We build special machines for cable-harness plants. Our customers still push surplus pins out of connector housings by hand and miss some, so we need a connector punching cell with a SCARA arm that does the job and checks it.

1. We expect 20 cells a year, at €35,000 or less each for parts and labour.
2. It takes four housings, 35.8 x 8.8, 43.8 x 12.8, 61.8 x 12.8 and 77.8 x 12.8 mm, all 10 mm high with one corner cut off. At least six must be loaded at once, with all four types among them.
3. Pins come in eight diameters, 2.0 to 3.4 mm in steps of 0.2. They stand at 5 mm pitch, 4.5 mm below the housing's top, in square cavities 0.4 mm wider than the pin. Each breaks out at about 100 N. The cell changes between sizes by itself.
4. The arm carries 5 kg, and its vertical axis travels 180 mm from stop to stop and pushes with 100 N.
5. Every housing is inspected, and the operator sees which one failed.
6. The operator stands and loads by hand all shift, at a height of 750 to 950 mm. The arm must stand still before a hand reaches it (ISO 13855).
7. Someone leaning on the guard with 120 N must not push it into the arm.
8. A hand caught under the arm can be freed with the emergency stop pressed.
9. Scrap pins are emptied without exposing the electrics.
10. With its doors shut, the cell fits a bay 1600 wide, 1000 deep and 2300 high, and weighs at most 400 kg.
11. Supply is 230 V single phase, 16 A, at most 2.4 kW, and air at 6 bar. Use is indoors, IP20. Doors and panels over the electrics are earthed.
12. It carries our 5 kg operator screen (VESA 100).

We have machining, sheet metal, welding and electrical assembly in house. Outside we use foundries, moulders, forges, extruders, plastics and printing services, coaters, gear cutters and board makers.

---

**What stops the arm in time**

Loading by hand all shift settles the front of the cell. A sliding gate with an interlock lets the arm run fast, but adds two movements to every load. I choose a light grid with 14 mm resolution across an open front and pay for it in arm speed.

At that resolution ISO 13855 asks for 2000 mm/s times the stopping time. Grid, relay and controller take 22 ms. I estimate 3.3 kg m² at the shoulder with the arm stretched and 5 kg on it, and 1.5 kg m² for the elbow's share. At 12°/s and 15°/s, braking with 35 N m takes (3.3 x 0.21 + 1.5 x 0.26) / 35 = 31 ms. The whole stop is 53 ms, so a hand comes 106 mm while the arm runs on about 8 mm. That makes 114 mm, and no part of the arm may come nearer than 120 mm to the beams. Farther back it may go faster: 25 and 30°/s from 200 mm, 35 and 50°/s from 290 mm.

These sums leave out the roll. At its 360°/s the fingers' ends, 57 mm out, can move 8 mm in the first 22 ms alone. That turns 114 mm into 122, so the roll must be slowed too.

**Punching without bending the tool**

One adjustable punch can't serve eight pin sizes, so eight hardened O1 punches stand loose in a rack and the arm fetches the right one. Each tip is 0.4 mm thinner than its pin, so it comes back free. On the smallest, 1.6 mm tip, 100 N gives 100 / 2.0 = 50 N/mm².

The fingers hold a punch by its square shank, 48 mm beside the quill's axis and clear of the gripper's body. They press on the punch's shoulder, so the stroke doesn't rely on the 60 N grip. A spring closes the gripper, so lost air drops nothing. The offset costs a moment of 100 x 0.048 = 4.8 N m, which I estimate bends the tip 0.25 mm aside. Behind the tip I therefore grind a stem with 0.05 mm of play a side in the cavity. It is 1.9 mm deep before the tip meets the pin, and a taper leads it in.

The housings lie in milled aluminium nests with 0.1 mm of play a side. The pockets repeat the cut corner, so a housing goes in one way only. There are seven pockets, each with a red lamp. Pins drop through the nests onto a 30° chute and into a bin behind a side flap. A sheet niche round the bin leaves the chute a 10 mm gap, enough for pins but not for a finger.

**The arm**

A finished arm would take a large share of the €35,000, so I build one round bought motors, reducers and a quill. With links of 250 and 300 mm, the farthest punch puts the quill 487 mm from the shoulder, and the elbow is still bent by 55°.

Shoulder and elbow share one cartridge: a frameless 200 W motor, a 50:1 strain-wave reducer and a hollow shaft. With the circular spline as output the ratio is 51, so 0.64 x 51 x 0.7 = 23 N m, which I rate at 21. The reducer limits the shoulder's peak to 44 N m, and the worst stop uses 35. The elbow's worst stop needs an estimated 24 of 30 N m. The harness runs through both joints inside stainless guide tubes. A conduit over the arm would be simpler, but it would swing about under the roof.

The quill is a 16 mm hollow shaft with screw and spline grooves. Its 100 W motor gives 0.32 x 44/28 x 2π/0.016 x 0.8 = 158 N, which I rate at 150. The head and 5 kg weigh about 60 N, and punching takes 100 N. The motor's brake holds 197 N by the same ratio, without losses. With no brake on the roll, though, only the friction in its drive would keep 5 kg from screwing the quill down without power, with 60 x 0.016 / 2π = 0.15 N m, and it could sink onto a hand during loading. The roll motor therefore has the same spring brake, good for 0.32 x 11.1 = 3.55 N m. It hangs under the motor, beside the lift's, and a square end on the motor's pulley turns its disc. The controller limits the push to 200 N. Even at full stretch plus the 48 mm offset, that puts 200 x 0.598 = 120 N m on the shoulder's bearing, which bears 124. The roll motor drives through two belts, 11.1:1, for 0.32 x 11.1 x 0.9 = 3.2 N m. The worst stop takes an estimated 4 of its 5 N m peak.

The camera hangs on the outer link, so its lead never twists with the roll. The turning fingers pass its lens by about 3 mm. The lens is telecentric and looks straight down every cavity. Its opening is 62 mm, so at least the longest housing needs more than one picture.

The four servo drives sit in the arm's base, on an aluminium panel that cools them. For the arm, only power, signals, network and air then cross the deck.

**Shapes that 20 a year can pay for**

A €20,000 die or mould would add €1,000 to each cell in the first year. The base and both links are therefore sand cast in A356, with 1.5° of draft and 2 to 4 mm of stock on most machined faces. Milling them from solid would waste most of the block, as the inner link is a hollow beam with 4.5 mm walls. At 200 N its bending stress is only about 8 N/mm², so casting sets the wall. The outer link is an open tray that needs no core. Its cover is printed in PA12 powder, 2.5 mm thick.

The cabinet is welded mainly from 40 x 40 x 5 steel tube, whose wall takes M5 and M6 threads directly. A 10 mm steel deck carries a 10 mm aluminium tooling plate, about 73 kg together. A single 20 mm steel table would weigh 115 kg and use up most of my mass reserve. The aluminium plate is also easier to ream and engrave.

The hood is stock 45 mm profile with polycarbonate panes. The arm keeps 60 mm off the side panes, which are 5 mm thick. At the rear it needs the room and keeps only 20 mm off, so that pane is 8 mm. The screen's folding arm would bend the 2 mm column face, so a 6 mm backing plate carries its load to both posts.

**Power, assembly and service**

Two 960 W supplies at 48 V and one of 240 W at 24 V draw about 2160 / 0.9 = 2.4 kW. A stop brakes the axes at once and removes their torque 0.25 s later. A button in the arm's lamp releases both of the quill's brakes from the 24 V, which no stop cuts.

The frame is welded and coated first, then takes the wired backplate, deck and tooling plate. The arm is built on the bench, set on two dowels and bolted from below. Hood, panes, panels and doors follow. The second roll belt is led on through a window under the outer link, through which both roll belts are also gauged while they are tensioned. The front doors open onto the electrics.

**Check against the brief**

The model still lacks four things that the design needs: the one-way clutch on the lift motor's brake, a slower roll, a limit on the current that speeds the axes up and earth straps on the column.

- Volume and price: suited to 20 a year; not costed, so quotes and labour hours must be added up against the €35,000 before release. Sand castings, printed covers, stock profile and the shared cartridge serve the price.
- Housings: met, seven pockets for all four types.
- Pin sizes: eight punches, changed by the arm. Clean break-out and the arm's repeatability are to be tested.
- Arm: 180 mm from stop to stop, met. 100 N against 150 rated, met. 5 kg at the tool flange is covered by the axis figures, to be tested, as is holding it without power on the two brakes. The gripper's 60 N can't hold 5 kg by friction alone.
- Inspection: camera and a lamp at each pocket; detection to be tested. The camera must view the front left housing from a few millimetres behind its middle, or the arm's nose comes inside the 120 mm.
- Loading height: 863 mm at the nests' top, between 750 and 950, met.
- Stopping: missed while the roll runs at 360°/s, with at least 122 mm needed and 120 kept. Its speed must be cut in every zone. Without the roll it is 114 mm needed, 120 kept, by calculation; to be measured on each cell.
- Leaning: I estimate 15 mm at the rear and 56 mm at the sides under 150 N, inside the 20 and 60 mm kept. To be tested at 120 N; the sides have little to spare.
- Freeing a hand: missed. The button releases the quill with the stop pressed, to be tested, but not with the mains off, and a loaded quill sinks when released, so it must be held. Someone with one hand caught can't do both, so no cell may be released until the lift motor's brake has a one-way clutch that blocks only sinking and lets the quill be pushed up without the button. Room for it under the motor is still to be found.
- Scrap: met, by the flap and niche.
- Size: 1385 x 905 x 2053 mm over the screen and its arm, the flap's handle and the lamp tower, for a bay of 1600 x 1000 x 2300, met. Mass: 350 kg of 400, met.
- Supply: 230 V and 6 bar, met. The 25 A fuse on the 48 V holds the steady load to about (25 x 48 + 240) / 0.9 = 1.6 kW of the 2.4 allowed, met. But the 48 V supplies can give 30% more for 3 s, so short peaks may pass the limit; to be measured. They could reach (1.3 x 1920 + 240) / 0.9 = 3.0 kW, so the controller must still be set to speed the axes up gently enough to stay within the fuse's 25 A, at some cost in pace. A stop can put 48 A through the arm's 48 V leads for 0.1 s, but braking axes return energy, which the brake chopper turns into heat, so little of it should come from the mains; that peak is to be measured too.
- IP20: vents are 6 mm wide and the scrap gap 10; to be probed.
- Earthing: straps on both doors and three panels; bonding to be tested. The column's face and box, over 24 V parts, have no strap yet and need one each.
- Screen: VESA 100, 5 kg on an arm for 8 kg, met.

The main trade-off is pace. Near the beams a 30° shoulder move takes at least 2.5 s. If customers need more output, a gate will have to replace the open front.

design.py (build123d, millimetres) builds the pieces and their assembly, and ends with product, the parts list, where each made piece names the folder of its shop programs. Part 1 of 6:

FILE: design.py
"""Connector punching cell: a four-axis SCARA arm with a gripper and a camera, under a hood on a steel cabinet."""
import functools
import math
from bisect import bisect
from itertools import accumulate

from build123d import *


PRESS, TIGHT, GLUE = 0.03, 0.02, 0.04  # on the diameter: a pressed hub, the seat of a dowel or bearing ring, the gap for retaining compound

# ---- Cabinet: the origin is its front left corner, on the floor
WIDTH, DEPTH, TABLE = 1200, 800, 835
TUBE, TUBE_WALL, TUBE_R = 40, 5, 6
FOOT_Z, FOOT_PLATE_T, SILL = 44, 12, 136
LINTEL = TABLE - TUBE
DOOR_Z = (SILL + LINTEL) / 2
SHEET, BEND_R = 2, 2
FLOOR_T, FLOOR_LAP, DECK_T, PLATE_T = 4, 14, 10, 10  # floor and deck
PLATE_W, PLATE_Z = 738, TABLE + PLATE_T
BEARER_H, BEARER_X, FLOOR_BEARER_X, BEARER_Y = 30, (70, 665, 1130), (400, 800), (65, 735)
MULLION_D, MULLION_WALL, UPRIGHT_X, UPRIGHT_T = 20, 3, (340, 1100), 15
SIDE_SCREW_Y, REAR_SCREW_X = (120, 400, 680), (150, 600, 1050)
RAIL_Z = (SILL - TUBE / 2, TABLE - TUBE / 2)
DOOR_W, DOOR_H, DOOR_D, DOOR_X = 556, 653, 20, 43
HINGE, HINGE_T, HINGE_PITCH, HINGE_X, HINGE_SPAN = 50, 5, 30, 41.5, 469
HANDLE_PITCH, HANDLE_OUT, HANDLE_X, HANDLE_Z = 100, 30, 38, 617
LOCK_X, LOCK_Z, LOCK_D = 641, 474, 19
LOCK_PLATE_T, LOCK_SCREW_X = 4, 19  # the plate that stiffens the door behind the lock
DOOR_PIN, LATCH_PLAY = (14, 534), 1  # y, z of the stud by which the locked right door holds the left
CATCH_X, CATCH_PITCH = 10, 36
HATCH_Y, HATCH_Z, FLAP_Z = (95, 385), (200, 760), (535, 758)
FLAP_HINGE_Z, FLAP_HANDLE = (577, 715), (120, 652)
BIN, SHELF_L, NICHE_X, NICHE_H, SCRAP_GAP = (230, 250, 320), 230, (10, 256), 684, 10
CHUTE_L, CHUTE_W, CHUTE_H, CHUTE_SLOPE, CHUTE_TOP = 480, 170, 40, 30, (BEARER_X[1] - TUBE / 2, LINTEL + 5)
ISOLATOR, MAINS_GLAND, AIR_GLAND = (92, 552), (640, 490), (700, 690)  # y, z
ISOLATOR_PLATE, ISOLATOR_T, ISOLATOR_PITCH, ISOLATOR_FLANGE = 64, 3, 48, 8  # four screws through plate and panel keep the switch from turning
AIR_UNIT, AIR_UNIT_AT, AIR_UNIT_PITCH, AIR_OUTLET = (100, 44, 60), (590, 690), 70, 44  # outside, on the right panel
PANEL_HOLE = 22.3  # IEC 60947-5-1 button hole

# ---- Electrical backplate
BACK_X, BACK_Z, BACK_T, BACK_SCREW_Z = (320, 1120), (170, 760), 3, (300, 670)
FRAME_STUD, STUD_Z, STUD_L, STUD_FOOT, LUG_T, LUG_L = (1000, 600), 220, 12, 0.8, 0.8, 20
DOOR_STUD_X, LEFT_STUD_Y, RIGHT_STUD_Y, REAR_STUD_X, SILL_STUD_Y, STRAP_RUN = 120, 450, 200, 1140, 65, 120
BACK_Y = DEPTH - TUBE - BACK_T
DIN_W, DIN_H, DIN_L, DIN_X, DIN_PITCH = 35, 7.5, 720, 720, 165  # EN 60715 top-hat rail
DIN_SCREWS, DUCT_SCREWS = ([k * DIN_PITCH for k in steps] for steps in (range(-2, 3), (-2, 0, 2)))
DIN_Z, DUCT_Z, DUCT_W, DUCT_H, DUCT_PITCH = (360, 620), (235, 490, 735), 40, 60, 20
RAIL_UNITS = {  # width, height, depth, row, places along the rail, grams, what is bought; gaps in the upper row let a driver up to the arm's bolts
    "PLC": (148, 100, 75, 1, (460,), 600, "PLC 24 V 12 W, 24 inputs, 16 outputs, RS-485, Ethernet"),
    "Safety relay": (90, 100, 115, 1, (640,), 500, "configurable safety relay 24 V, 8 ms, 12 safe inputs, 8 safe outputs with or without delay, 4 signal outputs"),
    "Network switch": (45, 115, 70, 1, (780,), 350, "Ethernet switch 24 V 5 W, 5 ports, PoE"),
    "Logic supply": (60, 125, 114, 1, (860,), 1000, "power supply 230 V to 24 V 10 A 240 W, fused"),
    "Terminal strip": (120, 55, 45, 1, (980,), 400, "terminal strip, 14 ways 2.5 mm2 and 4 ways 10 mm2, with a 25 A fuse for the 48 V and earth terminals"),
    "Circuit protector": (32, 125, 110, 1, (1060,), 250, "electronic circuit breaker (fuse) 24 V, 8 channels, each set from 1 to 6 A"),
    "Vision computer": (100, 180, 150, 0, (420,), 3200, "fanless vision computer 24 V 60 W"),
    "Drive supply": (110, 125, 150, 0, (540, 660), 2500, "power supply 230 V to 48 V 20 A 960 W, 26 A for 3 s, fused, for use in parallel"),
    "Brake chopper": (60, 125, 110, 0, (780,), 700, "shunt regulator for 48 V, on at 54 V, with its resistor: 100 W, 1500 W for 1 s"),
    "Contactor": (55, 90, 105, 0, (860, 920), 600, "DC contactor 48 V 50 A, coil 24 V, mirror contacts"),
    "Breaker": (45, 85, 70, 0, (1000,), 250, "circuit breaker (fuse) 230 V 16 A, two poles"),
    "Earth terminal": (30, 55, 45, 0, (1060,), 90, "protective earth terminal block, 4 ways 6 mm2, its foot clamped on the rail"),
}

# ---- Hood and column
PROFILE, BEVEL, ROOF = 45, 34, 1780
EAVES = ROOF - PROFILE
SLOT_W, SLOT_LIP, SLOT_ROOM, SLOT_D = 8.2, 3, 16, 12
PANE_T, PANE_IN = 5, 3
REAR_PANE_T = PANE_T + PANE_IN  # the arm works close to the rear pane, so it is thicker, and flush outside
GROOVE_W, GROOVE_D, GROOVE_IN = PANE_T + 0.6, 5, PANE_IN + PANE_T / 2  # the left and rear panes stand in the tooling plate
SHOE, SHOE_WALL, SHOE_T, SHOE_OUT = 24, 6, 5, TUBE / 2 - PANE_IN - PANE_T  # right of the plate, shoes hold the panes to the top rails
REAR_SHOE_X, SIDE_SHOE_Y = (810, 1090), (200, 400, 600)
CLIP, CLIP_OUT = 24, PROFILE / 2 - PANE_IN - PANE_T
REAR_CLIP_X, REAR_CLIP_Z, SIDE_CLIP_Y, SIDE_CLIP_Z = (130, 600, 1070), (939, 1298, 1669), (200, 600), (939, 1500)
GUSSET_W, GUSSET_T, GUSSET_HOLE, SMALL_GUSSET, SMALL_GUSSET_HOLE = 28, 5, 25, 28, 18
COLUMN_X = (875, WIDTH - PROFILE)
COLUMN_MID, COLUMN_D, COLUMN_T = sum(COLUMN_X) / 2, 160, 1.5
COLUMN_TOP, LID_CLIP_X = ROOF - PANE_IN - PANE_T + COLUMN_T, (900, 1130)
FACE_Y, FACE_CLIP_Z, FACE_REST_Z = PANE_IN + PANE_T - SHEET, (906, 1688), 1020  # the clips that back the buttons
BACKING_T, BACKING_H, BACKING_PITCH, BACKING_BAR, BAR_PITCH = 6, 144, 120, (180, 16, 20), 156
BOX_SCREWS = ((930, 145), (1090, 145))
CONTROLS = {"Counter": (948, 1089), "Display": (1025, 1089), "Gauge": (1106, 1089), "Stop button": (1040, 997), "Reset button": (967, 997), "Start button": (933, 950), "Data socket": (1003, 950)}
PANEL_BOARD, PANEL_BOARD_AT, PANEL_BOARD_HOLES, PANEL_BOARD_GAP = (154, 128), (987, 978), (140, 114), 50
PANEL_PLUGS = {"PLC": (-28, -48), "Safety": (-55, -48), "Tower": (-55, 48), "Display": (-30, 48), "Counter": (39, 48)}
TOWER_AT, TOWER_D, TOWER_TIER, TOWER_RING, TOWER_Z = (1090, 95), 47, 27, 10, 168
LID_HOLES, LID_PORT = ((926, 95), (997, 95)), (1028, 95)
CURTAIN_W, CURTAIN_D, CURTAIN_Z, CURTAIN_CAP, CURTAIN_GAP, CURTAIN_FIX = 37, 35, (847, 1734), 41, 7, (1035, 1535)
SCREEN, SCREEN_AT, SCREEN_T, VESA = (476, 288), (1009, -100, 1407), 38, 100  # VESA 100
SCREEN_FOOT, SCREEN_FOOT_PITCH, SCREEN_ELBOW, SCREEN_LEAD, SCREEN_LEAD_HOLE = (1110, 1365), 80, 1334, (930, 1350), 16
BEZEL, GLASS_ROOM = 14, 1.5
SIGN, SIGN_AT = (216, 110), (456, 1512)

# ---- Tooling
NEST, NEST_X, NEST_Y, NEST_PITCH = (99, 200, 18), 300, 245, 100
NEST_POCKETS = {  # pocket length, width, centres; lamp places
    "A": (36, 9, ((0, -45), (0, 45)), ((26, -80), (-26, 77))),
    "B": (44, 13, ((0, -45), (0, 45)), ((26, -80), (-26, 77))),
    "C": (78, 13, ((0, -45), (0, 45)), ((26, -80), (-26, 77))),
    "D": (13, 62, ((0, -38),), ((26, -80),)),
}
POCKET_D, POCKET_LEDGE, NEST_SCREWS, NEST_DOWELS = 8, (4, 1.5), ((-30, -80), (30, 80)), ((-35, 0), (35, 0))
POCKET_R, POCKET_KEY, POCKET_PLAY, LEAD_IN, LEAD_IN_ANGLE, SCOOP = 2.6, 4, 0.1, 1, 30, (16, 14, 6)  # cut corner; play a side; the finger scoops' width, reach and depth
CAVITY_PITCH, PIN_L, PIN_FILM, CONNECTOR_PROUD, TIP_ROOM = 5, 2, 0.2, 2, 0.2  # a pin stands TIP_ROOM beyond its tool's tip all round, and the cavity as much beyond the pin
PIN_TOP, PUSH = 5.5, 1.5  # over the pocket's floor; how far a tool pushes it
TARGET_AT, TARGET_L, TARGET_D = (0, 45), 20, 0.3  # the fine cross on nest D that the camera is calibrated on
TOOL_FOR = {"A": 2, "B": 4, "C": 7, "D": 7}  # which tool punches each connector; the others serve other nests
RACK = ((160, 262, 6), (200, 228, 6), (246, 228, 4), (246, 350, 6), (382, 350, 6), (382, 392, 6), (335, 436, 6), (205, 436, 6), (160, 392, 6))
RACK_T, RACK_SCREWS = 12, ((182, 328), (272, 415))
TOOL_AT = ((180, 370), (180, 285), (225, 415), (225, 330), (225, 245), (270, 372), (315, 415), (360, 372))
TOOL_TIPS = (1.6, 1.8, 2, 2.2, 2.4, 2.6, 2.8, 3)
TOOL_D, TOOL_PILOT, TOOL_SHOULDER, TOOL_H, TOOL_SQUARE, TOOL_TIP_Z = 14, 8, 30, 48, 6.4, (-11.5, -5)
TIP_L, TIP_TAPER, STEM_PLAY = 2, 0.6, 0.05  # behind the tip a taper leads to a stem that fits the cavity with this play a side
KEY_D, KEY_AT, KEY_H = 3, 7, 3  # the pin behind each tool that keeps its square in line with the fingers
KEY_NOTCH = (KEY_D + 0.2, KEY_AT, KEY_H + 0.5)
PLATE_SCREWS = ((200, 150), (355, 475), (395, 580), (728, 330), (200, 700))
EDGE_SCREWS = ((728, TUBE / 2), (390, DEPTH - TUBE / 2), (TUBE / 2, DEPTH / 2))  # into the front, rear and left top rail
TABLE_SCREWS = ((762, TUBE / 2), (762, 350))  # they blank two spare fixing holes
CROSS_AT, CROSS_L, CROSS_W, CROSS_D = (680, 440), 76, 0.3, 0.3  # engraved; the tools' tips are taught on it
PIN_AT = (488, 777)
SCRAP_WINDOW = ((255, 640), (155, 335))
ARM_GROMMET, COLUMN_GROMMET, GROMMET_BORE, GROMMET_HOLE = (778, 620), (COLUMN_MID, 100), 22, 30
CURTAIN_HOLES, LEAD_HOLE = ((104, 75), (804, 75)), 8

ARM_AT, LINK_1, LINK_2 = (600, 600), 250, 300
SHOULDER, ELBOW, ROLL = -23, 101, 42
SHOULDER_RANGE, ELBOW_RANGE, ROLL_RANGE, LIFT_UP, LIFT_DOWN = 136, 142, 360, 25, 155
ELBOW_FOLD, STOP_BEYOND = 115, 8  # toward the camera a second stop screw ends the range before the lens meets the base; a screw stands this far beyond its range and ridge
STOCK, DRAFT = 2, math.tan(math.radians(1.5))  # machining stock and draft of the castings
BASE_HALF, BASE_REAR, BASE_TOP, BASE_BOSS, BASE_FOOT, FOOT_T = 70, 142, 213, 58, 90, 12
BASE_BOLTS, BASE_DOWELS = ((-45, -80), (-45, 80), (110, -80), (110, 80)), ((30, -80), (30, 80))
BASE_WELL, BASE_FLOOR, BASE_RECESS = (-44, 118, 46), (-54, 128, 57), 5
BASE_FLOOR_SCREWS = ((-20, -52), (-20, 52), (95, -52), (95, 52))
BASE_HATCH, BASE_PANEL, BASE_PANEL_T = (40, 22, 160), (53, 13, 168), 3
BASE_PANEL_SCREWS = ((-47, 30), (47, 30), (-47, 150), (47, 150))
DRIVE, DRIVE_AT, DRIVE_PITCH = (36, 44, 30), ((-19, 135), (19, 135), (-19, 88), (19, 88)), 30
POWER_SOCKET, ARM_SOCKET, CAMERA_SOCKET, ARM_AIR = (22, 42), (-12, 42), (-31, 54), (-31, 31)
CONTROLLER_AT = (10, 0)
FUSE_BLOCK, FUSE_BLOCK_AT, FUSE_PITCH = (42, 44, 19), (87, 22), 10  # on the base's floor, behind its panel
FUSE_BLOCK_SCREWS = [(FUSE_BLOCK_AT[0], FUSE_BLOCK_AT[1] + y) for y in (-15, 15)]
REAR_COVER, REAR_COVER_SCREWS = (68, 190, 8), ((-58, 50), (58, 50), (-58, 130), (58, 130))  # half width, top, thickness
J1_STOP, J2_STOP = (72, 37), (62, 30)  # radius, half angle of the ridge
ELBOW_STOP_ANGLES = (ELBOW_RANGE + J2_STOP[1] + STOP_BEYOND, -ELBOW_FOLD - J2_STOP[1] - STOP_BEYOND)
AIR_PORT, AIR_PORT_Z = (122, 0), 194
J1_OUT, J2_OUT, OUT_WALL, OUT_PILOT = 226, 273.5, 7, 3
BARREL_1, BARREL_2, LINK_PARTING = (54, 216, 264), (47, 223, 260), 240  # radius, bottom, top
BEAM = ((20, 45, 217.5), (90, 43, 219), (170, 41, 222.5), (240, 40, 224.5))  # x, half width, bottom
BEAM_TOP, LINK_WALL, CAP_T, CAP_SCREWS = 259, 4.5, 4, (87, 74)
CREASE = ((58, 43, 3), (90, 44.8, 8), (170, 42.8, 7), (208, 39.5, 3))  # along the link's sides: x, half width, half height
MOUTH_1, MOUTH_2, LIP_T = 80, 66, 6
TRAY = ((-61, 61, 59), (312, 53, 20), (352, 22, 8))  # half of the outline at the rim
TRAY_BOTTOM, TRAY_PARTING, TRAY_FLOOR, TRAY_PAD, TRAY_RIM, TRAY_WALL = 293.5, 296, 298.5, 300, 340, 4.5
SKIRT_R, SKIRT_Z, CAMERA_PAD = 47, 262, 292
BELT_WINDOW, BELT_COVER_LAP, BELT_COVER_SCREWS = (115, 240, -35, 35), 13, ((108, -25), (108, 25), (247, -25), (247, 25))  # in the outer link's floor
COVER = ((-68, 66, 419), (30, 68, 420), (100, 69, 420), (170, 67, 415), (240, 61, 397), (290, 57, 386), (360, 56, 382))  # x, half width, top
CROWN, CROWN_FOOT, CROWN_EDGE = ((-58, 58, 46), (166, 56, 30)), 372, 11  # half of the outline of the hump over the motors
SPINE, SPINE_H = ((140, 44), (200, 44, 60), (292, 22, 6)), 2  # half of the outline of the raised shield between the hump and the quill
COVER_WALL, COVER_WIDEST, COVER_TOP, COVER_BOSS = 2.5, 360, 432, (48, 401)
COVER_SCREW_X, COVER_PAD_Y, TOP_SCREWS = (70, 240), (67, 59.5), ((-18, -33), (-18, 33), (112, -30), (112, 30))
LAMP_AT, USER_PORT_AT, CAMERA_PORT, HOSE_AT, HOSE_HOLE = (92, -6), (30, -6), (253, 360), (88, 21), 12

# ---- Joint cartridge of J1 and J2: z = 0 is the reducer's output face
RATIO = 51  # size 17 hat gear, 50:1, circular spline as output
GEAR_D, OUT_D, OUT_PCD, RING_PCD, GEAR_SCREWS = 80, 60, 54, 74, 8
RING_Z, BRIM_Z, FLANGE_Z, HOUSING_END, CAP_END, ENCODER_END = -7.5, -26.5, -36.5, -82, -93, -105
FLANGE_D, FLANGE_PCD, FLANGE_SCREWS, HOUSING_D, CAP_PCD, ENCODER_PCD, LEAD_R = 100, 90, 6, 72, 66, 52, 26
STATOR_D, STATOR_Z, ROTOR_BORE, SHAFT_D, HUB_D, SHAFT_BORE, GUIDE_D, GUIDE_WALL = 60, (-73, -47), 30, 25, 24, 19, 18, 1
BEARING_D, BEARING_W, FRONT_BEARING, SEAL_D, SEAL_Z, ORING_Z, LEAD_BUSH = 37, 7, -42, 32, -33.5, -29.2, 6
SEAL_W, FACE_RING, CORD, SQUEEZED, SHAFT_END = 4, 45, 1.5, 1.2, 3.5
END_TURNS, CAP_SPIGOT, ENCODER_PILOT, ENCODER_Z = (3.5, 5), 2, 36, (CAP_END - 8, CAP_END - 2)  # the windings stand out of the stack at its front and its lead end
CAP_THROUGH = HOUSING_END + CAP_SPIGOT - CAP_END
WAVE_WASHER, WAVE_T, WAVE_ROOM, WAVE_SET = (30, 36.5), 0.5, 2, 0.3  # it is drawn WAVE_SET into the ring that it presses
GUIDE_FLANGE, GUIDE_BUSH, ENCODER_WALL = (61, 1.5), 20, 3
SHAFT_SEATS = ((HUB_D + PRESS, -14, SHAFT_END), (SHAFT_D, FRONT_BEARING, -14.5), (SHAFT_D, ENCODER_Z[1] + 0.5, HOUSING_END), (HUB_D - GLUE, *ENCODER_Z))  # diameter, from, to

# ---- Quill drives
DECK_Z, DRIVE_DECK_T, DECK_HALF, MOTOR_PLATE = TRAY_RIM, 8, 50, (68, 46, 4)
DECK_TOP = DECK_Z + DRIVE_DECK_T
MOTOR_Z = DECK_TOP + MOTOR_PLATE[2]
DECK_SCREWS, DECK_DOWELS = ((42, -43), (42, 43), (265, -44), (265, 44), (341, 0)), ((176, -44), (176, 44))
BELT_PITCH, BELT_W, BELT_T, LOW_BELT, HIGH_BELT = 3, 9, 1.2, 316.5, 332  # HTD 3M
HUB, HUB_SCREW = 18, 10
LIFT_TEETH, FIRST_TEETH, SECOND_TEETH = (28, 44, 158), (16, 54, 75), (20, 66, 150)  # small, large, belt
MOTOR_Y, MOTOR_SIZE, MOTOR_L, MOTOR_EAR, MOTOR_PCD, MOTOR_SHAFT, PLATE_SLOTS = 24, 40, 68, 4.5, 46, 8, (52, 24)
BRAKE_Z, BRAKE_T, BRAKE_PITCH, IDLER_H, IDLER_SLOTS, COLLAR_D = 306, 15, 38, 25, 32, 10.4
IDLER_BORE, IDLER_SHAFT = 15.99, 7.98  # N7 and f7 for the 688 bearings, whose inner rings are bonded with retaining compound
QUILL_D, QUILL_Z, LEAD, NUT_D, NUT_SLEEVE, NUT_PCD, NUT_PULLEY_PCD = 16, (222, 540), 16, 48, 36, 56, 26
QUILL_BORE, QUILL_FLAT, FLAT_L = 10, 7, 21
SPLINE_Z, SCREW_NUT_Z, COLLAR_H, PULLEY_WEB = (281, 317), (331, 371), 14, 6
LINK_PLUGS = {"Bus": (-26, 0), "User port": (-18, 8), "Lamp": (-18, -8), "Head": (26, 0), "Light": (26, -12), "Brake drive": (18, 12), "Brake": (26, 12)}
LINK_BOARD, LINK_BOARD_AT, LINK_BOARD_HOLES, LINK_BOARD_GAP = (64, 50), (219, 13), (56, 42), 8
CABLE_BEND, LANE_PITCH, THIN_LANE, LANE_Z, LANE_TOP = 3.2, (2.2, 4.3), (5.6, 2.15), 248, 400  # bend radius in diameters; the harness in the links
LOOP_Z = (485, 568)  # the head's hose and lead, over the top plate and over the quill

# ---- Head and camera
TOOL_FLANGE, TOOL_PCD, CLAMP_X, CLAMP_Z, HEAD_PILOT = (212, 226, 256), 46, 12, 247, 16
FLAT_SCREW_Z, HOSE_SLOT, HEAD_DOWEL = 238, (9, 221), (17, 0)  # the slot's width and top
HEAD_Z, GRIPPER_Z, JAW_Z, JAW_Y, JAW_TRAVEL, FINGER_T, GRIP_X = 204, 166, 176, 12, 5, 8, 48
JAW_GRIP = 4.2  # the vees meet a tool 0.8 before the jaws meet their stops
GRIPPER_HALF, GRIPPER_SCREWS, FINGER_SCREW, FINGER_DOWELS = 22, ((0, -17), (0, 17)), (31, 0), ((25.5, 0), (36.5, 0))
VALVE_END, VALVE_Z, VALVE_SCREWS, VALVE_SEAT, VALVE_PORT_Z, VALVE_RING = -52, (158, 200), ((-9, 185), (9, 185)), 6, 172, (4, 1, 0.8)  # its O-ring's bore, cord and squeezed height
CAMERA_AT, CAMERA, CAMERA_Z, CAMERA_SCREW_Z, ANGLE_T = (285, -96), 29, 256, 264, 3
CAMERA_SCREWS, CAMERA_DOWELS, NOSE_SCREWS = ([(CAMERA_AT[0] + x, y) for x in pair] for pair, y in (((-8, 8), -41), ((0, 16), -41), ((-12, 12), -63)))
NOSE_Z, NOSE_SIDE = (293, 303), -65  # the lower edge of the bracket's nose, and of its side
LED_Z, LED_PORT, LED_L = 226, 32, 30  # the coaxial light, in a port behind the lens
LEAD_CLIPS, LEAD_CLIP_T, LEAD_CLIP_OFF, LED_LEAD = ((279, 316), (279, 332)), 2, 7, 2.5  # x, z of the two screws on the bracket's side

# ---- Limits of the arm in this cell
SPEED_ZONES = {120: (12, 15, 250), 200: (25, 30, 500), 290: (35, 50, 800)}  # from so far behind the beams: degrees a second of shoulder and elbow, mm a second of the lift
ROLL_SPEED = 360  # in every zone

PITCH = {3: 0.5, 4: 0.7, 5: 0.8, 6: 1, 8: 1.25, 12: 1.75}
CLEAR = {3: 3.4, 4: 4.5, 5: 5.5, 6: 6.6, 8: 9}
SINK = {3: 6.8, 4: 9.1, 5: 11.3, 6: 13.5, 8: 18}  # for ISO 10642 heads
UP, DOWN, LEFT, RIGHT, FRONT, BACK = (0, 0, 1), (0, 0, -1), (-1, 0, 0), (1, 0, 0), (0, -1, 0), (0, 1, 0)
CUT = Mode.SUBTRACT


# ======== Modelling aids
FEATURES = {}


def piece(make):
    """Builds a piece once, and keeps its hole table, bends and turned profile with it for the programs."""
    @functools.cache
    @functools.wraps(make)
    def built(*sizes):
        FEATURES.update(holes=[], bends=[], turned=[])
        part = make(*sizes)
        part.features = dict(FEATURES)
        return part
    return built


def spot(x, y, z, way=UP, across=None):
    return Plane((x, y, z), x_dir=across, z_dir=way).location


def spots(points, z, way=UP):
    return [spot(x, y, z, way) for x, y in points]


def within(frame, places):
    return [frame * p for p in places]


def point(frame, x=0, y=0, z=0):
    return tuple((frame * Pos(x, y, z)).position)


def heading(frame, way=UP):
    return tuple(Vector(point(frame, *way)) - frame.position)


def polar(r, angle):
    return r * math.cos(math.radians(angle)), r * math.sin(math.radians(angle))


def bolt_circle(d, count, start=0):
    return [polar(d / 2, start + 360 * k / count) for k in range(count)]


def grid(w, h, x=0, y=0):
    return [(x + i * w / 2, y + j * h / 2) for i in (-1, 1) for j in (-1, 1)]


def both_sides(half):
    return [*half, *((p[0], -p[1], *p[2:]) for p in half[::-1])]


def outline(points):
    """A flat face through corners (x, y) or (x, y, radius)."""
    ends = []
    for before, here, after in zip([points[-1], *points], points, [*points[1:], points[0]]):
        p = Vector(*here[:2])
        a, b = (Vector(*before[:2]) - p).normalized(), (Vector(*after[:2]) - p).normalized()
        r, half = here[2] if len(here) > 2 else 0, math.radians(a.get_angle(b)) / 2
        ends.append((p + a * (r / math.tan(half)), p + (a + b).normalized() * (r / math.sin(half) - r), p + b * (r / math.tan(half))) if r else (p,))
    edges = []
    for here, after in zip(ends, [*ends[1:], ends[0]]):
        if len(here) == 3:
            edges.append(Edge.make_three_point_arc(*here))
        edges.append(Edge.make_line(here[-1], after[0]))
    return Face(Wire(edges))


def rectangle(x0, x1, y0, y1, r=0):
    return [(x0, y0, r), (x1, y0, r), (x1, y1, r), (x0, y1, r)]


def prism(points, z0, z1, mode=Mode.ADD, plane=Plane.XY):
    extrude(plane.offset(z0) * outline(points), z1 - z0, dir=plane.z_dir, mode=mode)


def block(x0, x1, y0, y1, z0, z1, r=0, mode=Mode.ADD):
    prism(rectangle(x0, x1, y0, y1, r), z0, z1, mode)


def disc(d, z0, z1, at=((0, 0),), mode=Mode.ADD):
    with Locations(*spots(at, z0)):
        Cylinder(d / 2, z1 - z0, align=(Align.CENTER, Align.CENTER, Align.MIN), mode=mode)


def spun(profile):
    """The solid of revolution of corners (diameter, z) or (diameter, z, radius)."""
    return Solid.revolve(Plane.XZ * outline([(p[0] / 2, *p[1:]) for p in profile]), 360, Axis.Z)


def turned(profile):
    """Revolves corners (diameter, z) or (diameter, z, chamfer)."""
    corners = []
    for before, here, after in zip([profile[-1], *profile], profile, [*profile[1:], profile[0]]):
        p = Vector(here[0] / 2, here[1])
        corners += [p + (Vector(q[0] / 2, q[1]) - p).normalized() * here[2] for q in (before, after)] if len(here) > 2 else [p]
    FEATURES["turned"] = [(p.X, p.Y) for p in corners]
    revolve(Plane.XZ * outline(FEATURES["turned"]), Axis.Z)


def hole(places, d, depth, kind="drill", blind=False, sink=0, seat=None, pitch=None):
    """Holes into the faces at these places. kind: drill, ream or tap; sink: a countersink's diameter; seat: a counterbore's diameter and depth."""
    pitch = (pitch or PITCH[d]) if kind == "tap" else 0
    core = round(d - pitch + 0.01, 1) if pitch else round(d - 0.2, 1) if kind == "ream" else d
    drilled = depth + (2.5 * pitch or (kind == "ream")) if blind else depth
    side = [(sink, 0), (d, (d - sink) / 2)] if sink else [(seat[0], 0), (seat[0], -seat[1]), (d, -seat[1])] if seat else [(d, 0)]
    floor = [(core, -depth), (core, -drilled)] * (drilled > depth) + [(0, -drilled - 0.3 * core * blind)]
    with Locations(*places):
        add(spun([(0, 0), *side, (d, -depth), *floor]), mode=CUT)
    FEATURES["holes"] += [dict(at=point(p), way=heading(p), d=d, depth=depth, kind=kind, blind=blind, sink=sink, seat=seat, pitch=pitch, core=core, drilled=drilled) for p in places]


def tapped(places, m, depth, blind=False, pitch=None):
    hole(places, m, depth, "tap", blind, pitch=pitch)


def flange(a, b, t, r, shape):
    """Folds a flange square up from the blank's edge a to b. shape: its height outside, or its corners (along the edge, beyond the bend)."""
    length = math.dist(a, b)
    along = (Vector(*b) - Vector(*a)) / length
    out = along.cross(Vector(UP))
    revolve(Face(Wire.make_polygon([Vector(*a), Vector(*b), Vector(*b, t), Vector(*a, t)])), Axis((*a, t + r), -along), 90)
    face = Plane(Vector(*a, t + r) + out * (t + r), x_dir=along, z_dir=out)
    prism(shape if isinstance(shape, list) else rectangle(0, length, 0, shape - t - r), -t, 0, plane=face)
    FEATURES["bends"].append(dict(a=a, b=b, r=r))


def section(x, half, z0, z1, n, mid):
    """The cover's outline across X: half as wide at height mid, z0 to z1 high; n: how full it is above and below."""
    edges = []
    for high, power in zip((z1 - mid, z0 - mid), n):
        turns = [k * math.pi / 400 for k in range(401)]
        rise = [abs(math.sin(t)) ** (2 / power) if 0 < k < 400 else 0 for k, t in enumerate(turns)]
        fine = [Vector(x, half * math.copysign(abs(math.cos(t)) ** (2 / power), math.cos(t)), mid + high * r) for t, r in zip(turns, rise)]
        run = [0, *accumulate((b - a).length for a, b in zip(fine, fine[1:]))]
        steps = [(bisect(run, s := run[-1] * k / 12) - 1, s) for k in range(1, 12)]
        points = [fine[0], *(fine[i] + (fine[i + 1] - fine[i]) * ((s - run[i]) / (run[i + 1] - run[i])) for i, s in steps), fine[-1]]
        ways = [Vector(0, 0, way * high).normalized() * (run[-1] / 12) for way in (1, -1)]
        edges.append(Edge.make_spline(points, ways, parameters=list(range(13)), scale=False))
    return Wire(edges)


def evenly(rows, count=26):
    """Rows at even steps, on curves that pass through the given ones and never overshoot them."""
    steps = [math.hypot(b[0] - a[0], max(abs(v - u) for u, v in zip(a[1:], b[1:]))) for a, b in zip(rows, rows[1:])]
    rates = [[(v - u) / h for u, v in zip(a, b)] for a, b, h in zip(rows, rows[1:], steps)]
    slopes = [rates[0], *([2 * p * q / (p + q) if p * q > 0 else 0 for p, q in zip(a, b)] for a, b in zip(rates, rates[1:])), rates[-1]]
    for i in range(count):
        s, k = i * sum(steps) / (count - 1), 0
        while k < len(steps) - 1 and s > steps[k]:
            s, k = s - steps[k], k + 1
        t, h = s / steps[k], steps[k]
        yield [(1 + 2 * t) * (1 - t) ** 2 * a + t * (1 - t) ** 2 * h * p + t * t * (3 - 2 * t) * b + t * t * (t - 1) * h * q for a, b, p, q in zip(rows[k], rows[k + 1], slopes[k], slopes[k + 1])]


def hull(rows, ends, bottom, mid, n, wall=0):
    """A smooth body along X through rows (x, half width, top), rounded off in plan over the two depths of ends."""
    def tip(row, depth, way):
        return [(row[0] + way * (wall + (depth - wall) * (1 - math.sqrt(1 - f * f))), (row[1] - wall) * f, mid + (row[2] - wall - mid) * (1 - 0.9 * (1 - f) ** 2.5)) for f in (0.12, 0.2, 0.3, 0.4, 0.5, 0.6, 0.7, 0.8, 0.87, 0.93, 0.97, 0.99, 1)]
    laid = [*tip(rows[0], ends[0], 1), *((x, half - wall, top - wall) for x, half, top in rows[1:-1]), *tip(rows[-1], ends[1], -1)[::-1]]
    return Solid.make_loft([section(x, half, bottom + wall, top, n, mid) for x, half, top in evenly(laid)])


def lofted(faces, ruled=True):
    return Solid.make_loft([f.outer_wire() for f in faces], ruled)


# ======== Cabinet
def tube(length, w=TUBE, h=TUBE, wall=TUBE_WALL):
    """Steel tube along X from 0."""
    with BuildSketch(Plane.YZ) as section:
        RectangleRounded(w, h, TUBE_R)
        RectangleRounded(w - 2 * wall, h - 2 * wall, TUBE_R - wall, mode=CUT)
    extrude(section.sketch, length)


GUSSET_IN = PROFILE / 2 - TUBE / 2


@piece
def make_long_rail(gussets, plate, panel):
    """gussets, plate: (x, y) of M5 and M6 holes on top; panel: it carries the rear panel."""
    with BuildPart() as part:
        tube(WIDTH)
        if gussets:
            tapped(spots(gussets, TUBE / 2), 5, TUBE_WALL)
            tapped(spots(plate, TUBE / 2), 6, TUBE_WALL)
        if panel:
            tapped([spot(x, TUBE / 2, 0, BACK) for x in REAR_SCREW_X], 5, TUBE_WALL)
    return part.part


def make_front_top_rail():
    return make_long_rail(((COLUMN_X[0] + GUSSET_HOLE, GUSSET_IN), (COLUMN_X[1] - GUSSET_HOLE, GUSSET_IN), (TABLE_SCREWS[0][0], 0)), ((EDGE_SCREWS[0][0], 0),), False)


def make_rear_top_rail():
    return make_long_rail(((COLUMN_X[1] - GUSSET_HOLE, -GUSSET_IN),), tuple((x, 0) for x in (EDGE_SCREWS[1][0], *REAR_SHOE_X)), True)


def make_front_bottom_rail():
    return make_long_rail((), (), False)


def make_rear_bottom_rail():
    return make_long_rail((), (), True)


@piece
def make_side_rail():
    with BuildPart() as part:
        tube(DEPTH - 2 * TUBE)
        tapped([spot(y - TUBE, TUBE / 2, 0, BACK) for y in SIDE_SCREW_Y], 5, TUBE_WALL)
        tapped(spots([(y - TUBE, 0) for y in SIDE_SHOE_Y], TUBE / 2), 6, TUBE_WALL)  # on the left, the middle one takes the tooling plate
    return part.part


HINGE_Z = (DOOR_Z - HINGE_SPAN / 2, DOOR_Z + HINGE_SPAN / 2)


@piece
def make_front_post():
    with BuildPart() as part:
        tube(LINTEL - SILL)
        tapped(spots([(z + k * HINGE_PITCH / 2 - SILL, HINGE_X - HINGE_PITCH / 2 - TUBE / 2) for z in HINGE_Z for k in (-1, 1)], TUBE / 2), 5, TUBE_WALL)
    return part.part


@piece
def make_rear_post():
    with BuildPart() as part:
        tube(LINTEL - SILL)
    return part.part


@piece
def make_leg():
    with BuildPart() as part:
        tube(SILL - TUBE - FOOT_Z - FOOT_PLATE_T)
    return part.part


@piece
def make_bearer():
    with BuildPart() as part:
        tube(DEPTH - 2 * TUBE, TUBE, BEARER_H)
        hole(spots([(y - TUBE, 0) for y in BEARER_Y], BEARER_H / 2), CLEAR[8], BEARER_H)
    return part.part


@piece
def make_mullion():
    with BuildPart() as part:
        tube(LINTEL - SILL, TUBE, MULLION_D, MULLION_WALL)
        hole(spots([(LOCK_Z + k * CATCH_PITCH / 2 - SILL, CATCH_X) for k in (-1, 1)], MULLION_D / 2), CLEAR[4], MULLION_D)
    return part.part


@piece
def make_upright():
    with BuildPart() as part:
        block(0, LINTEL - SILL, -TUBE / 2, TUBE / 2, -UPRIGHT_T / 2, UPRIGHT_T / 2)
        tapped(spots([(z - SILL, 0) for z in BACK_SCREW_Z], UPRIGHT_T / 2), 5, UPRIGHT_T)
    return part.part


@piece
def make_foot_plate():
    with BuildPart() as part:
        with BuildSketch():
            RectangleRounded(TUBE, TUBE, TUBE_R)
        extrude(amount=FOOT_PLATE_T)
        tapped([spot(0, 0, FOOT_PLATE_T)], 12, FOOT_PLATE_T)
    return part.part


@piece
def make_foot():
    with BuildPart() as part:
        turned([(0, 0), (50, 0, 1), (50, 5), (26, 14), (16, 16), (16, 22), (12, 22), (12, 80, 1), (0, 80)])
    return part.part


@piece
def make_floor_panel():
    with BuildPart() as part:
        block(FLOOR_LAP, WIDTH - FLOOR_LAP, TUBE + 3, DEPTH - TUBE - 3, 0, FLOOR_T, 3)
    return part.part


SIDE_SCREWS = [(y, z) for y in SIDE_SCREW_Y for z in RAIL_Z]
REAR_SCREWS = [(x, z) for x in REAR_SCREW_X for z in RAIL_Z]
FLAP_PIN = HATCH_Y[1] - 1
FLAP_CATCH = (HATCH_Y[0] - 6, FLAP_HANDLE[1] - 85)
AIR_UNIT_SCREWS = [(AIR_UNIT_AT[0] + k * AIR_UNIT_PITCH / 2, AIR_UNIT_AT[1]) for k in (-1, 1)]


def skin(width, screws):
    prism(rectangle(3, width - 3, SILL - TUBE + 3, TABLE - 3, 2), 0, SHEET)
    hole(spots(screws, SHEET), CLEAR[5], SHEET)


def hinge_holes(x, heights):
    return [(x, z + k * HINGE_PITCH / 2) for z in heights for k in (-1, 1)]


@piece
def make_left_panel():
    with BuildPart() as part:
        skin(DEPTH, SIDE_SCREWS)
        block(*HATCH_Y, *HATCH_Z, 0, SHEET, 2, CUT)
        hole(spots(hinge_holes(FLAP_PIN + HINGE_PITCH / 2, FLAP_HINGE_Z), SHEET), CLEAR[5], SHEET)
        hole(spots([(FLAP_CATCH[0], FLAP_CATCH[1] + k * CATCH_PITCH / 2) for k in (-1, 1)], SHEET), CLEAR[4], SHEET)
    return part.part


@piece
def make_right_panel():
    with BuildPart() as part:
        skin(DEPTH, SIDE_SCREWS)
        hole(spots([ISOLATOR], SHEET), PANEL_HOLE, SHEET)
        hole(spots(grid(ISOLATOR_PITCH, ISOLATOR_PITCH, *ISOLATOR), SHEET), CLEAR[4], SHEET)
        hole(spots([MAINS_GLAND, AIR_GLAND], SHEET), 16.3, SHEET)
        hole(spots(AIR_UNIT_SCREWS, SHEET), CLEAR[5], SHEET)
    return part.part


@piece
def make_rear_panel():
    with BuildPart() as part:
        skin(WIDTH, REAR_SCREWS)
        with BuildSketch():
            with Locations((180, 260), (180, 680)):  # vents, low and high
                with GridLocations(70, 14, 3, 7):
                    SlotOverall(60, 6)
        extrude(amount=SHEET, mode=CUT)
    return part.part


@piece
def make_flap():
    with BuildPart() as part:
        prism(rectangle(HATCH_Y[0] + 2, FLAP_PIN - 2, *FLAP_Z, 2), 0, SHEET)
        hole(spots(hinge_holes(FLAP_PIN - HINGE_PITCH / 2, FLAP_HINGE_Z), SHEET), CLEAR[5], SHEET)
        hole(spots([(FLAP_HANDLE[0], FLAP_HANDLE[1] + k * HANDLE_PITCH / 2) for k in (-1, 1)], SHEET), CLEAR[4], SHEET)
    return part.part


@piece
def make_door(hand):
    """x runs from the hinged edge; hand: 1 for the right door, which has the lock, -1 for the left."""
    bend, short, half = SHEET + BEND_R, SHEET + 0.5, DOOR_H / 2 - SHEET - BEND_R
    corners = [(bend, -half), (DOOR_W - bend, -half), (DOOR_W - bend, half), (bend, half)]
    long, high, pin, floor = 2 * (half - short), DOOR_D - bend, half - short + DOOR_PIN[1] - DOOR_Z, DOOR_PIN[0] - 2.5 - LATCH_PLAY - bend
    notched = [(0, 0), (long, 0), (long, high), (pin + 6, high), (pin + 5, floor, 2), (pin - 5, floor, 2), (pin - 6, high), (0, high)]  # shuts over the left door's stud
    from_middle = lambda x, z: (WIDTH / 2 - DOOR_X - x, hand * (z - DOOR_Z))
    with BuildPart() as part:
        prism(corners, 0, SHEET)
        disc(2 * SHEET + 1, 0, SHEET, corners, CUT)  # corner reliefs
        for a, b, shape in zip(corners, [*corners[1:], corners[0]], (DOOR_D, notched if hand > 0 else DOOR_D, DOOR_D, DOOR_D)):
            step = (Vector(*b) - Vector(*a)).normalized() * short
            flange(tuple(Vector(*a) + step)[:2], tuple(Vector(*b) - step)[:2], SHEET, BEND_R, shape)
        hole(spots(hinge_holes(HINGE_X + HINGE_PITCH / 2 - DOOR_X, [z - DOOR_Z for z in HINGE_Z]), SHEET), CLEAR[5], SHEET)
        hole(spots([from_middle(HANDLE_X, HANDLE_Z + k * HANDLE_PITCH / 2) for k in (-1, 1)], SHEET), CLEAR[4], SHEET)
        if hand > 0:
            hole(spots([from_middle(LOCK_X - WIDTH / 2, LOCK_Z)], SHEET), LOCK_D + 0.2, SHEET)
            hole(spots([from_middle(x, LOCK_Z + k * CATCH_PITCH / 2) for x in (CATCH_X + 3, LOCK_X + LOCK_SCREW_X - WIDTH / 2) for k in (-1, 1)], SHEET), CLEAR[4], SHEET)
    return part.part


def make_left_door():
    return make_door(-1)


def make_right_door():
    return make_door(1)


@piece
def make_hinge_leaf(way):
    """The pin lies along Y at z = HINGE_T. way: -1 for the fixed leaf with the pin, 1 for the moving one."""
    half, third = HINGE / 2, 9
    knuckle = lambda d, y0, y1, mode=Mode.ADD: add(Solid.make_cylinder(d / 2, y1 - y0, Plane((0, y0, HINGE_T), z_dir=BACK)), mode=mode)
    with BuildPart() as part:
        block(*sorted((way * (HINGE_T + 0.3), way * half)), -half, half, 0, HINGE_T, 2)
        for y0, y1 in ((-third + 0.1, third - 0.1),) if way > 0 else ((-half, -third), (third, half)):
            knuckle(2 * HINGE_T - 0.4, y0, y1)
            block(*sorted((0, way * 8)), y0, y1, 0.2, HINGE_T)
        knuckle(*((4.06, -half, half, CUT) if way > 0 else (4, -half, half)))
        hole(spots(hinge_holes(way * HINGE_PITCH / 2, [0]), HINGE_T), CLEAR[5], HINGE_T, sink=SINK[5])
    return part.part


@piece
def make_handle():
    half, top = HANDLE_PITCH / 2, HANDLE_OUT
    with BuildPart() as part:
        with BuildLine(Plane.YZ) as path:
            FilletPolyline((-half, 0), (-half, top), (half, top), (half, 0), radius=12)
        with BuildSketch():
            with Locations((0, -half)):
                Circle(4)
        sweep(path=path.line)
        tapped(spots([(0, -half), (0, half)], 0, DOWN), 4, 10)
    return part.part


@piece
def make_catch():
    h = DOOR_D - SHEET
    with BuildPart() as part:
        block(-4.5, 11.5, -24, 24, 0, h, 2)
        tapped(spots([(0, -CATCH_PITCH / 2), (0, CATCH_PITCH / 2)], h), 4, h)
    return part.part


LOCK_L = DOOR_D + MULLION_D + LATCH_PLAY


@piece
def make_lock_body():
    with BuildPart() as part:
        turned([(12.06, 4), (24, 4, 1.5), (24, 0), (LOCK_D, 0), (LOCK_D, -16), (17, -16), (17, 1 - LOCK_L), (12.06, 1 - LOCK_L)])
        prism([(0, 0), (7.5, 0), (7.5, 7.5), (0, 7.5)], -12.03, -7.97, CUT)  # the quarter turn
        prism([(-1, -1), (7.5, -1), (7.5, 1), (1, 1), (1, 7.5), (-1, 7.5)], -12.03, -7.97, CUT)
    return part.part


@piece
def make_lock_plug():
    with BuildPart() as part:
        disc(12, -LOCK_L, 4)
        block(0, 7.2, -1, 1, -12, -8)
        block(-4, 4, -4, 4, -LOCK_L - 3, -LOCK_L)
        block(-1.2, 1.2, -10, 10, 4.1, 22, 1)  # the key
        block(-1.2, 1.2, -4, 4, 3, 5)
        tapped([spot(0, 0, -LOCK_L - 3, DOWN)], 4, 10)
    return part.part


@piece
def make_lock_cam():
    with BuildPart() as part:
        block(-42, 10, -9, 9, -LOCK_L - 3, -LOCK_L, 6)
        block(-4.03, 4.03, -4.03, 4.03, -LOCK_L - 3, -LOCK_L, mode=CUT)
    return part.part


@piece
def make_lock_plate():
    with BuildPart() as part:
        block(-15, LOCK_SCREW_X + 8, -CATCH_PITCH / 2 - 8, CATCH_PITCH / 2 + 8, 0, LOCK_PLATE_T, 4)
        hole([spot(0, 0, LOCK_PLATE_T)], LOCK_D + 0.2, LOCK_PLATE_T)
        tapped([spot(LOCK_SCREW_X, k * CATCH_PITCH / 2, LOCK_PLATE_T) for k in (-1, 1)], 4, LOCK_PLATE_T)
    return part.part


@piece
def make_nut(m, across, h):
    with BuildPart() as part:
        with BuildSketch():
            RegularPolygon(across / 2, 6, major_radius=False)
            Circle(m / 2, mode=CUT)
        extrude(amount=h)
    return part.part


@piece
def make_weld_stud(foot):
    with BuildPart() as part:
        turned([(0, 0), (foot, 0), (foot, STUD_FOOT), (5, STUD_FOOT), (5, STUD_L, 0.5), (0, STUD_L)])
    return part.part


@piece
def make_earth_lug():
    with BuildPart() as part:
        disc(10, 0, LUG_T)
        block(0, LUG_L, -2.5, 2.5, 0, LUG_T)
        block(LUG_L - 10, LUG_L, -2.5, 2.5, 0, 5, 1)
        disc(5.3, 0, LUG_T, mode=CUT)
    return part.part


@piece
def make_bin_shelf():
    half, h = (HATCH_Y[1] - HATCH_Y[0]) / 2 - SHEET - BEND_R, HATCH_Z[0] + 1 - SILL - FLOOR_T
    with BuildPart() as part:
        block(0, SHELF_L, -half, half, 0, SHEET)
        flange((0, -half), (SHELF_L, -half), SHEET, BEND_R, h)
        flange((SHELF_L, half), (0, half), SHEET, BEND_R, h)
    return part.part


@piece
def make_bin_niche():
    """Shuts the hatch off from the electrics, up to the deck. Its back wall lies in XY, y up from the floor; the chute passes a slot that takes pins and no finger."""
    half, deep, floor = (HATCH_Y[1] - HATCH_Y[0] + 1) / 2 - BEND_R, NICHE_X[1] - NICHE_X[0] - SHEET - BEND_R, SILL + FLOOR_T
    beyond = lambda x: NICHE_X[1] - SHEET - BEND_R - x
    sill = CHUTE_TOP[1] - floor - round((CHUTE_TOP[0] - NICHE_X[1] + SHEET) * math.tan(math.radians(CHUTE_SLOPE))) - 1
    middle, wide, top, tongue = sum(HATCH_Y) / 2 - NEST_Y, CHUTE_W / 2 + 2, sill + CHUTE_H + 11, sill + 2 * SHEET + SCRAP_GAP
    slot = [(wide, sill, 1), (wide, top, 1), (wide - 7, top, 1), (wide - 7, tongue, 2)]
    under, bearer, catch = LINTEL - floor - 2, beyond(BEARER_X[0] + TUBE / 2 + 2), FLAP_CATCH[1] - floor
    side = [(0, 0), (NICHE_H, 0), (NICHE_H, bearer, 2), (under, bearer, 3), (under, deep, 2), (0, deep, 2)]
    notch = [(catch + 27, deep, 2), (catch + 27, beyond(DOOR_D), 3), (catch - 27, beyond(DOOR_D), 3), (catch - 27, deep, 2)]  # round the flap's catch
    with BuildPart() as part:
        block(-half, half, 0, NICHE_H, 0, SHEET)
        prism([(middle + x, y, r) for x, y, r in (*slot, *((-x, y, r) for x, y, r in slot[::-1]))], 0, SHEET, CUT)
        flange((half, 0), (half, NICHE_H), SHEET, BEND_R, [*side[:-1], *notch, side[-1]])
        flange((-half, NICHE_H), (-half, 0), SHEET, BEND_R, [(NICHE_H - p[0], *p[1:]) for p in side])
    return part.part


@piece
def make_bin():
    w, d, h = BIN
    level = lambda z, inset: Plane.XY.offset(z) * outline(rectangle(inset - w / 2, w / 2 - inset, inset - d / 2, d / 2 - inset, 20 - inset))
    with BuildPart() as part:
        add(lofted([level(0, 12), level(h, 5)]))
        block(-w / 2, w / 2, -d / 2, d / 2, h - 12, h, 20)
        add(lofted([level(3, 15), level(h, 8)]), mode=CUT)
    return part.part


@piece
def make_chute():
    half, rise = CHUTE_W / 2 - SHEET - BEND_R, CHUTE_H - SHEET - BEND_R
    plumb = lambda h: (CHUTE_L + (h + SHEET + BEND_R) * math.tan(math.radians(CHUTE_SLOPE)), h)
    side = [(0, 0), plumb(0), plumb(12), (CHUTE_L - 40, rise, 5), (0, rise, 5)]
    with BuildPart() as part:
        block(-CHUTE_L, 0, -half, half, 0, SHEET)
        flange((-CHUTE_L, -half), (0, -half), SHEET, BEND_R, side)
        flange((0, half), (-CHUTE_L, half), SHEET, BEND_R, [(CHUTE_L - p[0], *p[1:]) for p in side])
    return part.part


NESTS = [(NEST_X + k * NEST_PITCH, NEST_Y) for k in range(len(NEST_POCKETS))]
on_nests = lambda points: [(x + u, y + v) for x, y in NESTS for u, v in points]
on_arm = lambda points: [(ARM_AT[0] + u, ARM_AT[1] + v) for u, v in points]
LAMPS = [(x + u, y + v) for (x, y), kind in zip(NESTS, NEST_POCKETS.values()) for u, v in kind[3]]
DECK_BOLTS = [(x, y) for x in BEARER_X for y in BEARER_Y]
PLATE_GUSSETS = ((PROFILE / 2, PROFILE + GUSSET_HOLE), (PROFILE + GUSSET_HOLE, DEPTH - PROFILE / 2))

@piece
def make_deck():
    with BuildPart() as part:
        with BuildSketch():
            add(outline(rectangle(TUBE + 1, WIDTH - TUBE - 1, TUBE + 1, DEPTH - TUBE - 1, 5)))
            add(outline(rectangle(*SCRAP_WINDOW[0], *SCRAP_WINDOW[1], 10)), mode=CUT)
        extrude(amount=DECK_T)
        hole(spots([ARM_GROMMET, COLUMN_GROMMET], DECK_T), GROMMET_HOLE, DECK_T)
        hole(spots(CURTAIN_HOLES, DECK_T), 12, DECK_T)
        hole(spots(on_arm(BASE_BOLTS), DECK_T), CLEAR[8], DECK_T)
        hole(spots(DECK_BOLTS, DECK_T), CLEAR[8], DECK_T, sink=SINK[8])
        tapped(spots(PLATE_SCREWS, DECK_T), 6, DECK_T)
        tapped(spots([*BOX_SCREWS, TABLE_SCREWS[1]], DECK_T), 5, DECK_T)
    return part.part


RAIL_SCREWS = [(DIN_X + x, z, t) for along, rows, t in ((DIN_SCREWS, DIN_Z, 1), (DUCT_SCREWS, DUCT_Z, 2)) for z in rows for x in along]  # x, z, and the thickness under the head


@piece
def make_backplate():
    with BuildPart() as part:
        block(*BACK_X, *BACK_Z, 0, BACK_T, 5)
        hole(spots([(x, z) for x in UPRIGHT_X for z in BACK_SCREW_Z], BACK_T), CLEAR[5], BACK_T)
        hole(spots([p[:2] for p in RAIL_SCREWS], BACK_T), CLEAR[5], BACK_T)
    return part.part


@piece
def make_din_rail():
    half, web = DIN_W / 2, 13.5
    with BuildPart() as part:
        prism([(-half, DIN_H), (-half, DIN_H - 1), (-web, DIN_H - 1), (-web, 0), (web, 0), (web, DIN_H - 1), (half, DIN_H - 1), (half, DIN_H), (web - 1, DIN_H), (web - 1, 1), (1 - web, 1), (1 - web, DIN_H)], -DIN_L / 2, DIN_L / 2, plane=Plane.YZ)
        hole(spots([(x, 0) for x in DIN_SCREWS], 1), CLEAR[5], 1)
    return part.part


@piece
def make_duct():
    with BuildPart() as part:
        block(-DIN_L / 2, DIN_L / 2, -DUCT_W / 2, DUCT_W / 2, 0, DUCT_H)
        block(-DIN_L / 2, DIN_L / 2, 2 - DUCT_W / 2, DUCT_W / 2 - 2, 2, DUCT_H, mode=CUT)
        with BuildSketch(Plane.XY.offset(10)):
            with GridLocations(DUCT_PITCH, 0, DIN_L // DUCT_PITCH - 1, 1):
                Rectangle(10, DUCT_W)
        extrude(amount=DUCT_H, mode=CUT)
        hole(spots([(x, 0) for x in DUCT_SCREWS], 2), CLEAR[5], 2)
    return part.part


@piece
def make_rail_unit(name):
    w, h, d = RAIL_UNITS[name][:3]
    half, lip = h / 2, DIN_W / 2
    side = [(-half, 0), (-lip - 2, 0), (-lip - 2, -3), (0.5 - lip, -3), (0.5 - lip, -1), (-lip, -1), (-lip, 0), (lip, 0), (lip, -1), (lip - 0.5, -1), (lip - 0.5, -3), (lip + 2, -3), (lip + 2, 0),
            (half, 0), (half, d - 12), (half - 14, d - 12), (half - 14, d, 2), (14 - half, d, 2), (14 - half, d - 12), (-half, d - 12)]
    with BuildPart() as part:
        prism(side, -w / 2, w / 2, plane=Plane.YZ)
        disc(4, d - 16, d - 12, [(x, k * (half - 7)) for x in range(8 - w // 2, w // 2 - 5, 10) for k in (-1, 1)], CUT)  # terminal screws
    return part.part


@piece
def make_air_unit():
    """z = 0 lies on the panel, y is up; the shop's air comes in at -x."""
    w, h, d = AIR_UNIT
    with BuildPart() as part:
        block(-w / 2, w / 2, -h / 2, h / 2, 0, d, 3)
        with Locations(spot(-w / 4, 0, d / 2, BACK)):  # drain, bowl and setting knob
            add(spun([(0, -120), (10, -120), (10, -105), (40, -105, 10), (40, 0), (32, 0), (32, 65, 3), (0, 65)]))
        with Locations(spot(w / 4, 0, d / 2, BACK)):  # the dump valve's silencer and coil
            add(spun([(0, -58), (16, -58, 2), (16, 0), (26, 0), (26, 52, 2), (0, 52)]))
        hole([spot(-w / 2, 0, d / 2, LEFT)], 13.2, 10)  # G1/4
        tapped(spots([(k * AIR_UNIT_PITCH / 2, 0) for k in (-1, 1)], 0, DOWN), 5, 10)
    return part.part


@piece
def make_grommet(bore, d, t, h):
    """For a hole of d in a wall t thick; its hood stands h high."""
    with BuildPart() as part:
        turned([(bore, h), (bore + 6, h), (d + 12, 2), (d + 12, 0), (d, 0), (d, -t), (d + 3, -t), (d, -t - 3), (bore, -t - 3)])
    return part.part


@piece
def make_gland():
    with BuildPart() as part:
        add(make_nut.__wrapped__(10, 19, 3.5))
        turned([(10, -8), (16, -8), (16, 0), (15, 0), (15, 6), (21, 6), (21, 19), (15, 25), (10, 25)])
    return part.part


# ======== Hood and column
def slot(turn):
    """A T-slot in the profile's +x face, turned about the centre."""
    face = PROFILE / 2
    half = [(face, SLOT_W / 2), (face - SLOT_LIP, SLOT_W / 2), (face - SLOT_LIP, SLOT_ROOM / 2), (face - 7.5, SLOT_ROOM / 2), (face - SLOT_D, 4)]
    return [tuple(Vector(*p).rotate(Axis.Z, turn))[:2] for p in both_sides(half)[::-1]]


HALF, LAND = PROFILE / 2, BEVEL - PROFILE / 2
BEVEL_SECTION = [(HALF, -HALF), *slot(0), (HALF, HALF), *slot(90), (-HALF, HALF), (-HALF, LAND), (LAND, -HALF)]
BEVEL_VOIDS = [rectangle(11, 20, 11, 20), [(-11, 20), (-20, 20), (-20, 12.5), (-11, 3.5)], [(20, -11), (3.5, -11), (12.5, -20), (20, -20)]]
SQUARE_SECTION = [(HALF, -HALF), *slot(0), (HALF, HALF), (-HALF, HALF), *slot(180), (-HALF, -HALF)]
SQUARE_VOIDS = [[(x, way * y) for x, y in ((-20, 20), (20, 20), (20, 11), (11, 11), (6, 6), (-6, 6), (-11, 11), (-20, 11))] for way in (-1, 1)]


def profile(section, voids, length):
    with BuildSketch() as sketch:
        add(outline(section))
        add([outline(v) for v in voids], mode=CUT)
    extrude(sketch.sketch, length, dir=UP)


@piece
def make_bevel_profile(length, both_ends):
    with BuildPart() as part:
        profile(BEVEL_SECTION, BEVEL_VOIDS, length)
        tapped([spot(0, 0, length)] + [spot(0, 0, 0, DOWN)] * both_ends, 6, 18, True)
    return part.part


def make_hood_post():
    return make_bevel_profile(EAVES - TABLE, False)


def make_long_roof_rail():
    return make_bevel_profile(WIDTH - 2 * PROFILE, True)


def make_short_roof_rail():
    return make_bevel_profile(DEPTH - 2 * PROFILE, True)


@piece
def make_column_post():
    with BuildPart() as part:
        profile(SQUARE_SECTION, SQUARE_VOIDS, EAVES - TABLE)
    return part.part


CORNER_WALL, DIAGONAL = HALF - 5, (1, 1, 1)


def corner_body(reach, inset):
    """The corner where three bevels meet, up to reach along each profile."""
    with BuildPart() as body:
        block(inset - HALF, reach, inset - HALF, reach, inset - HALF, reach)
        for way, level in (((1, 1, 0), LAND - HALF), ((0, 1, 1), LAND - HALF), ((1, 0, 1), LAND - HALF), (DIAGONAL, 2 * LAND - HALF)):
            n = Vector(way)
            split(bisect_by=Plane(n * (level / n.length ** 2) + n.normalized() * inset, z_dir=n))
    return body.part


def corner_peg(d, start, end):
    return Solid.make_cylinder(d / 2, end - start, Plane(Vector(DIAGONAL).normalized() * start, z_dir=DIAGONAL))


@piece
def make_corner():
    with BuildPart() as part:
        add(corner_body(HALF, 0))
        block(-HALF, CORNER_WALL, -HALF, CORNER_WALL, -HALF, CORNER_WALL, mode=CUT)
        block(9, HALF, 9, HALF, 9, HALF)
        add(corner_peg(4, 10, 30), mode=CUT)
        hole([spot(CORNER_WALL, 0, 0, LEFT), spot(0, CORNER_WALL, 0, FRONT), spot(0, 0, CORNER_WALL, DOWN)], CLEAR[6], 5)
    return part.part


@piece
def make_corner_cap():
    with BuildPart() as part:
        add(corner_body(CORNER_WALL, 0))
        add(corner_body(HALF, 1.5), mode=CUT)
        add(corner_peg(4.08, 1, 28))  # a ribbed peg, drawn plain
    return part.part


@piece
def make_gusset(leg, at):
    with BuildPart() as part:
        prism([(0, 0), (leg, 0), (leg, GUSSET_T), (GUSSET_T, leg), (0, leg)], -GUSSET_W / 2, GUSSET_W / 2, plane=Plane.XZ)
        block(GUSSET_T, leg, 3 - GUSSET_W / 2, GUSSET_W / 2 - 3, GUSSET_T, leg, mode=CUT)
        hole([spot(at, 0, GUSSET_T), spot(GUSSET_T, 0, at, RIGHT)], CLEAR[5], GUSSET_T)
    return part.part


def hammer(depth):
    """The foot that turns a quarter in a slot along X."""
    disc(SLOT_W - 0.3, -SLOT_LIP, -depth)
    with BuildSketch(Plane.XY.offset(-SLOT_LIP)) as head:
        Circle(SLOT_ROOM / 2 - 0.2)
        Rectangle(SLOT_W - 0.3, SLOT_ROOM, mode=Mode.INTERSECT)
    extrude(head.sketch, -4)


@piece
def make_hammer_nut():
    with BuildPart() as part:
        hammer(0.8)
        tapped([spot(0, 0, -0.8)], 5, 6.2)
    return part.part


@piece
def make_panel_clip():
    with BuildPart() as part:
        block(-CLIP / 2, CLIP / 2, CLIP_OUT - CLIP, CLIP_OUT, 0, CLIP, 2)
        hammer(0)
        tapped([CLIP_SCREW], 5, 12)
    return part.part


CLIP_SCREW = spot(0, CLIP_OUT, CLIP / 2, BACK)
SHOE_SCREW = spot(0, SHOE_OUT, 17, BACK)
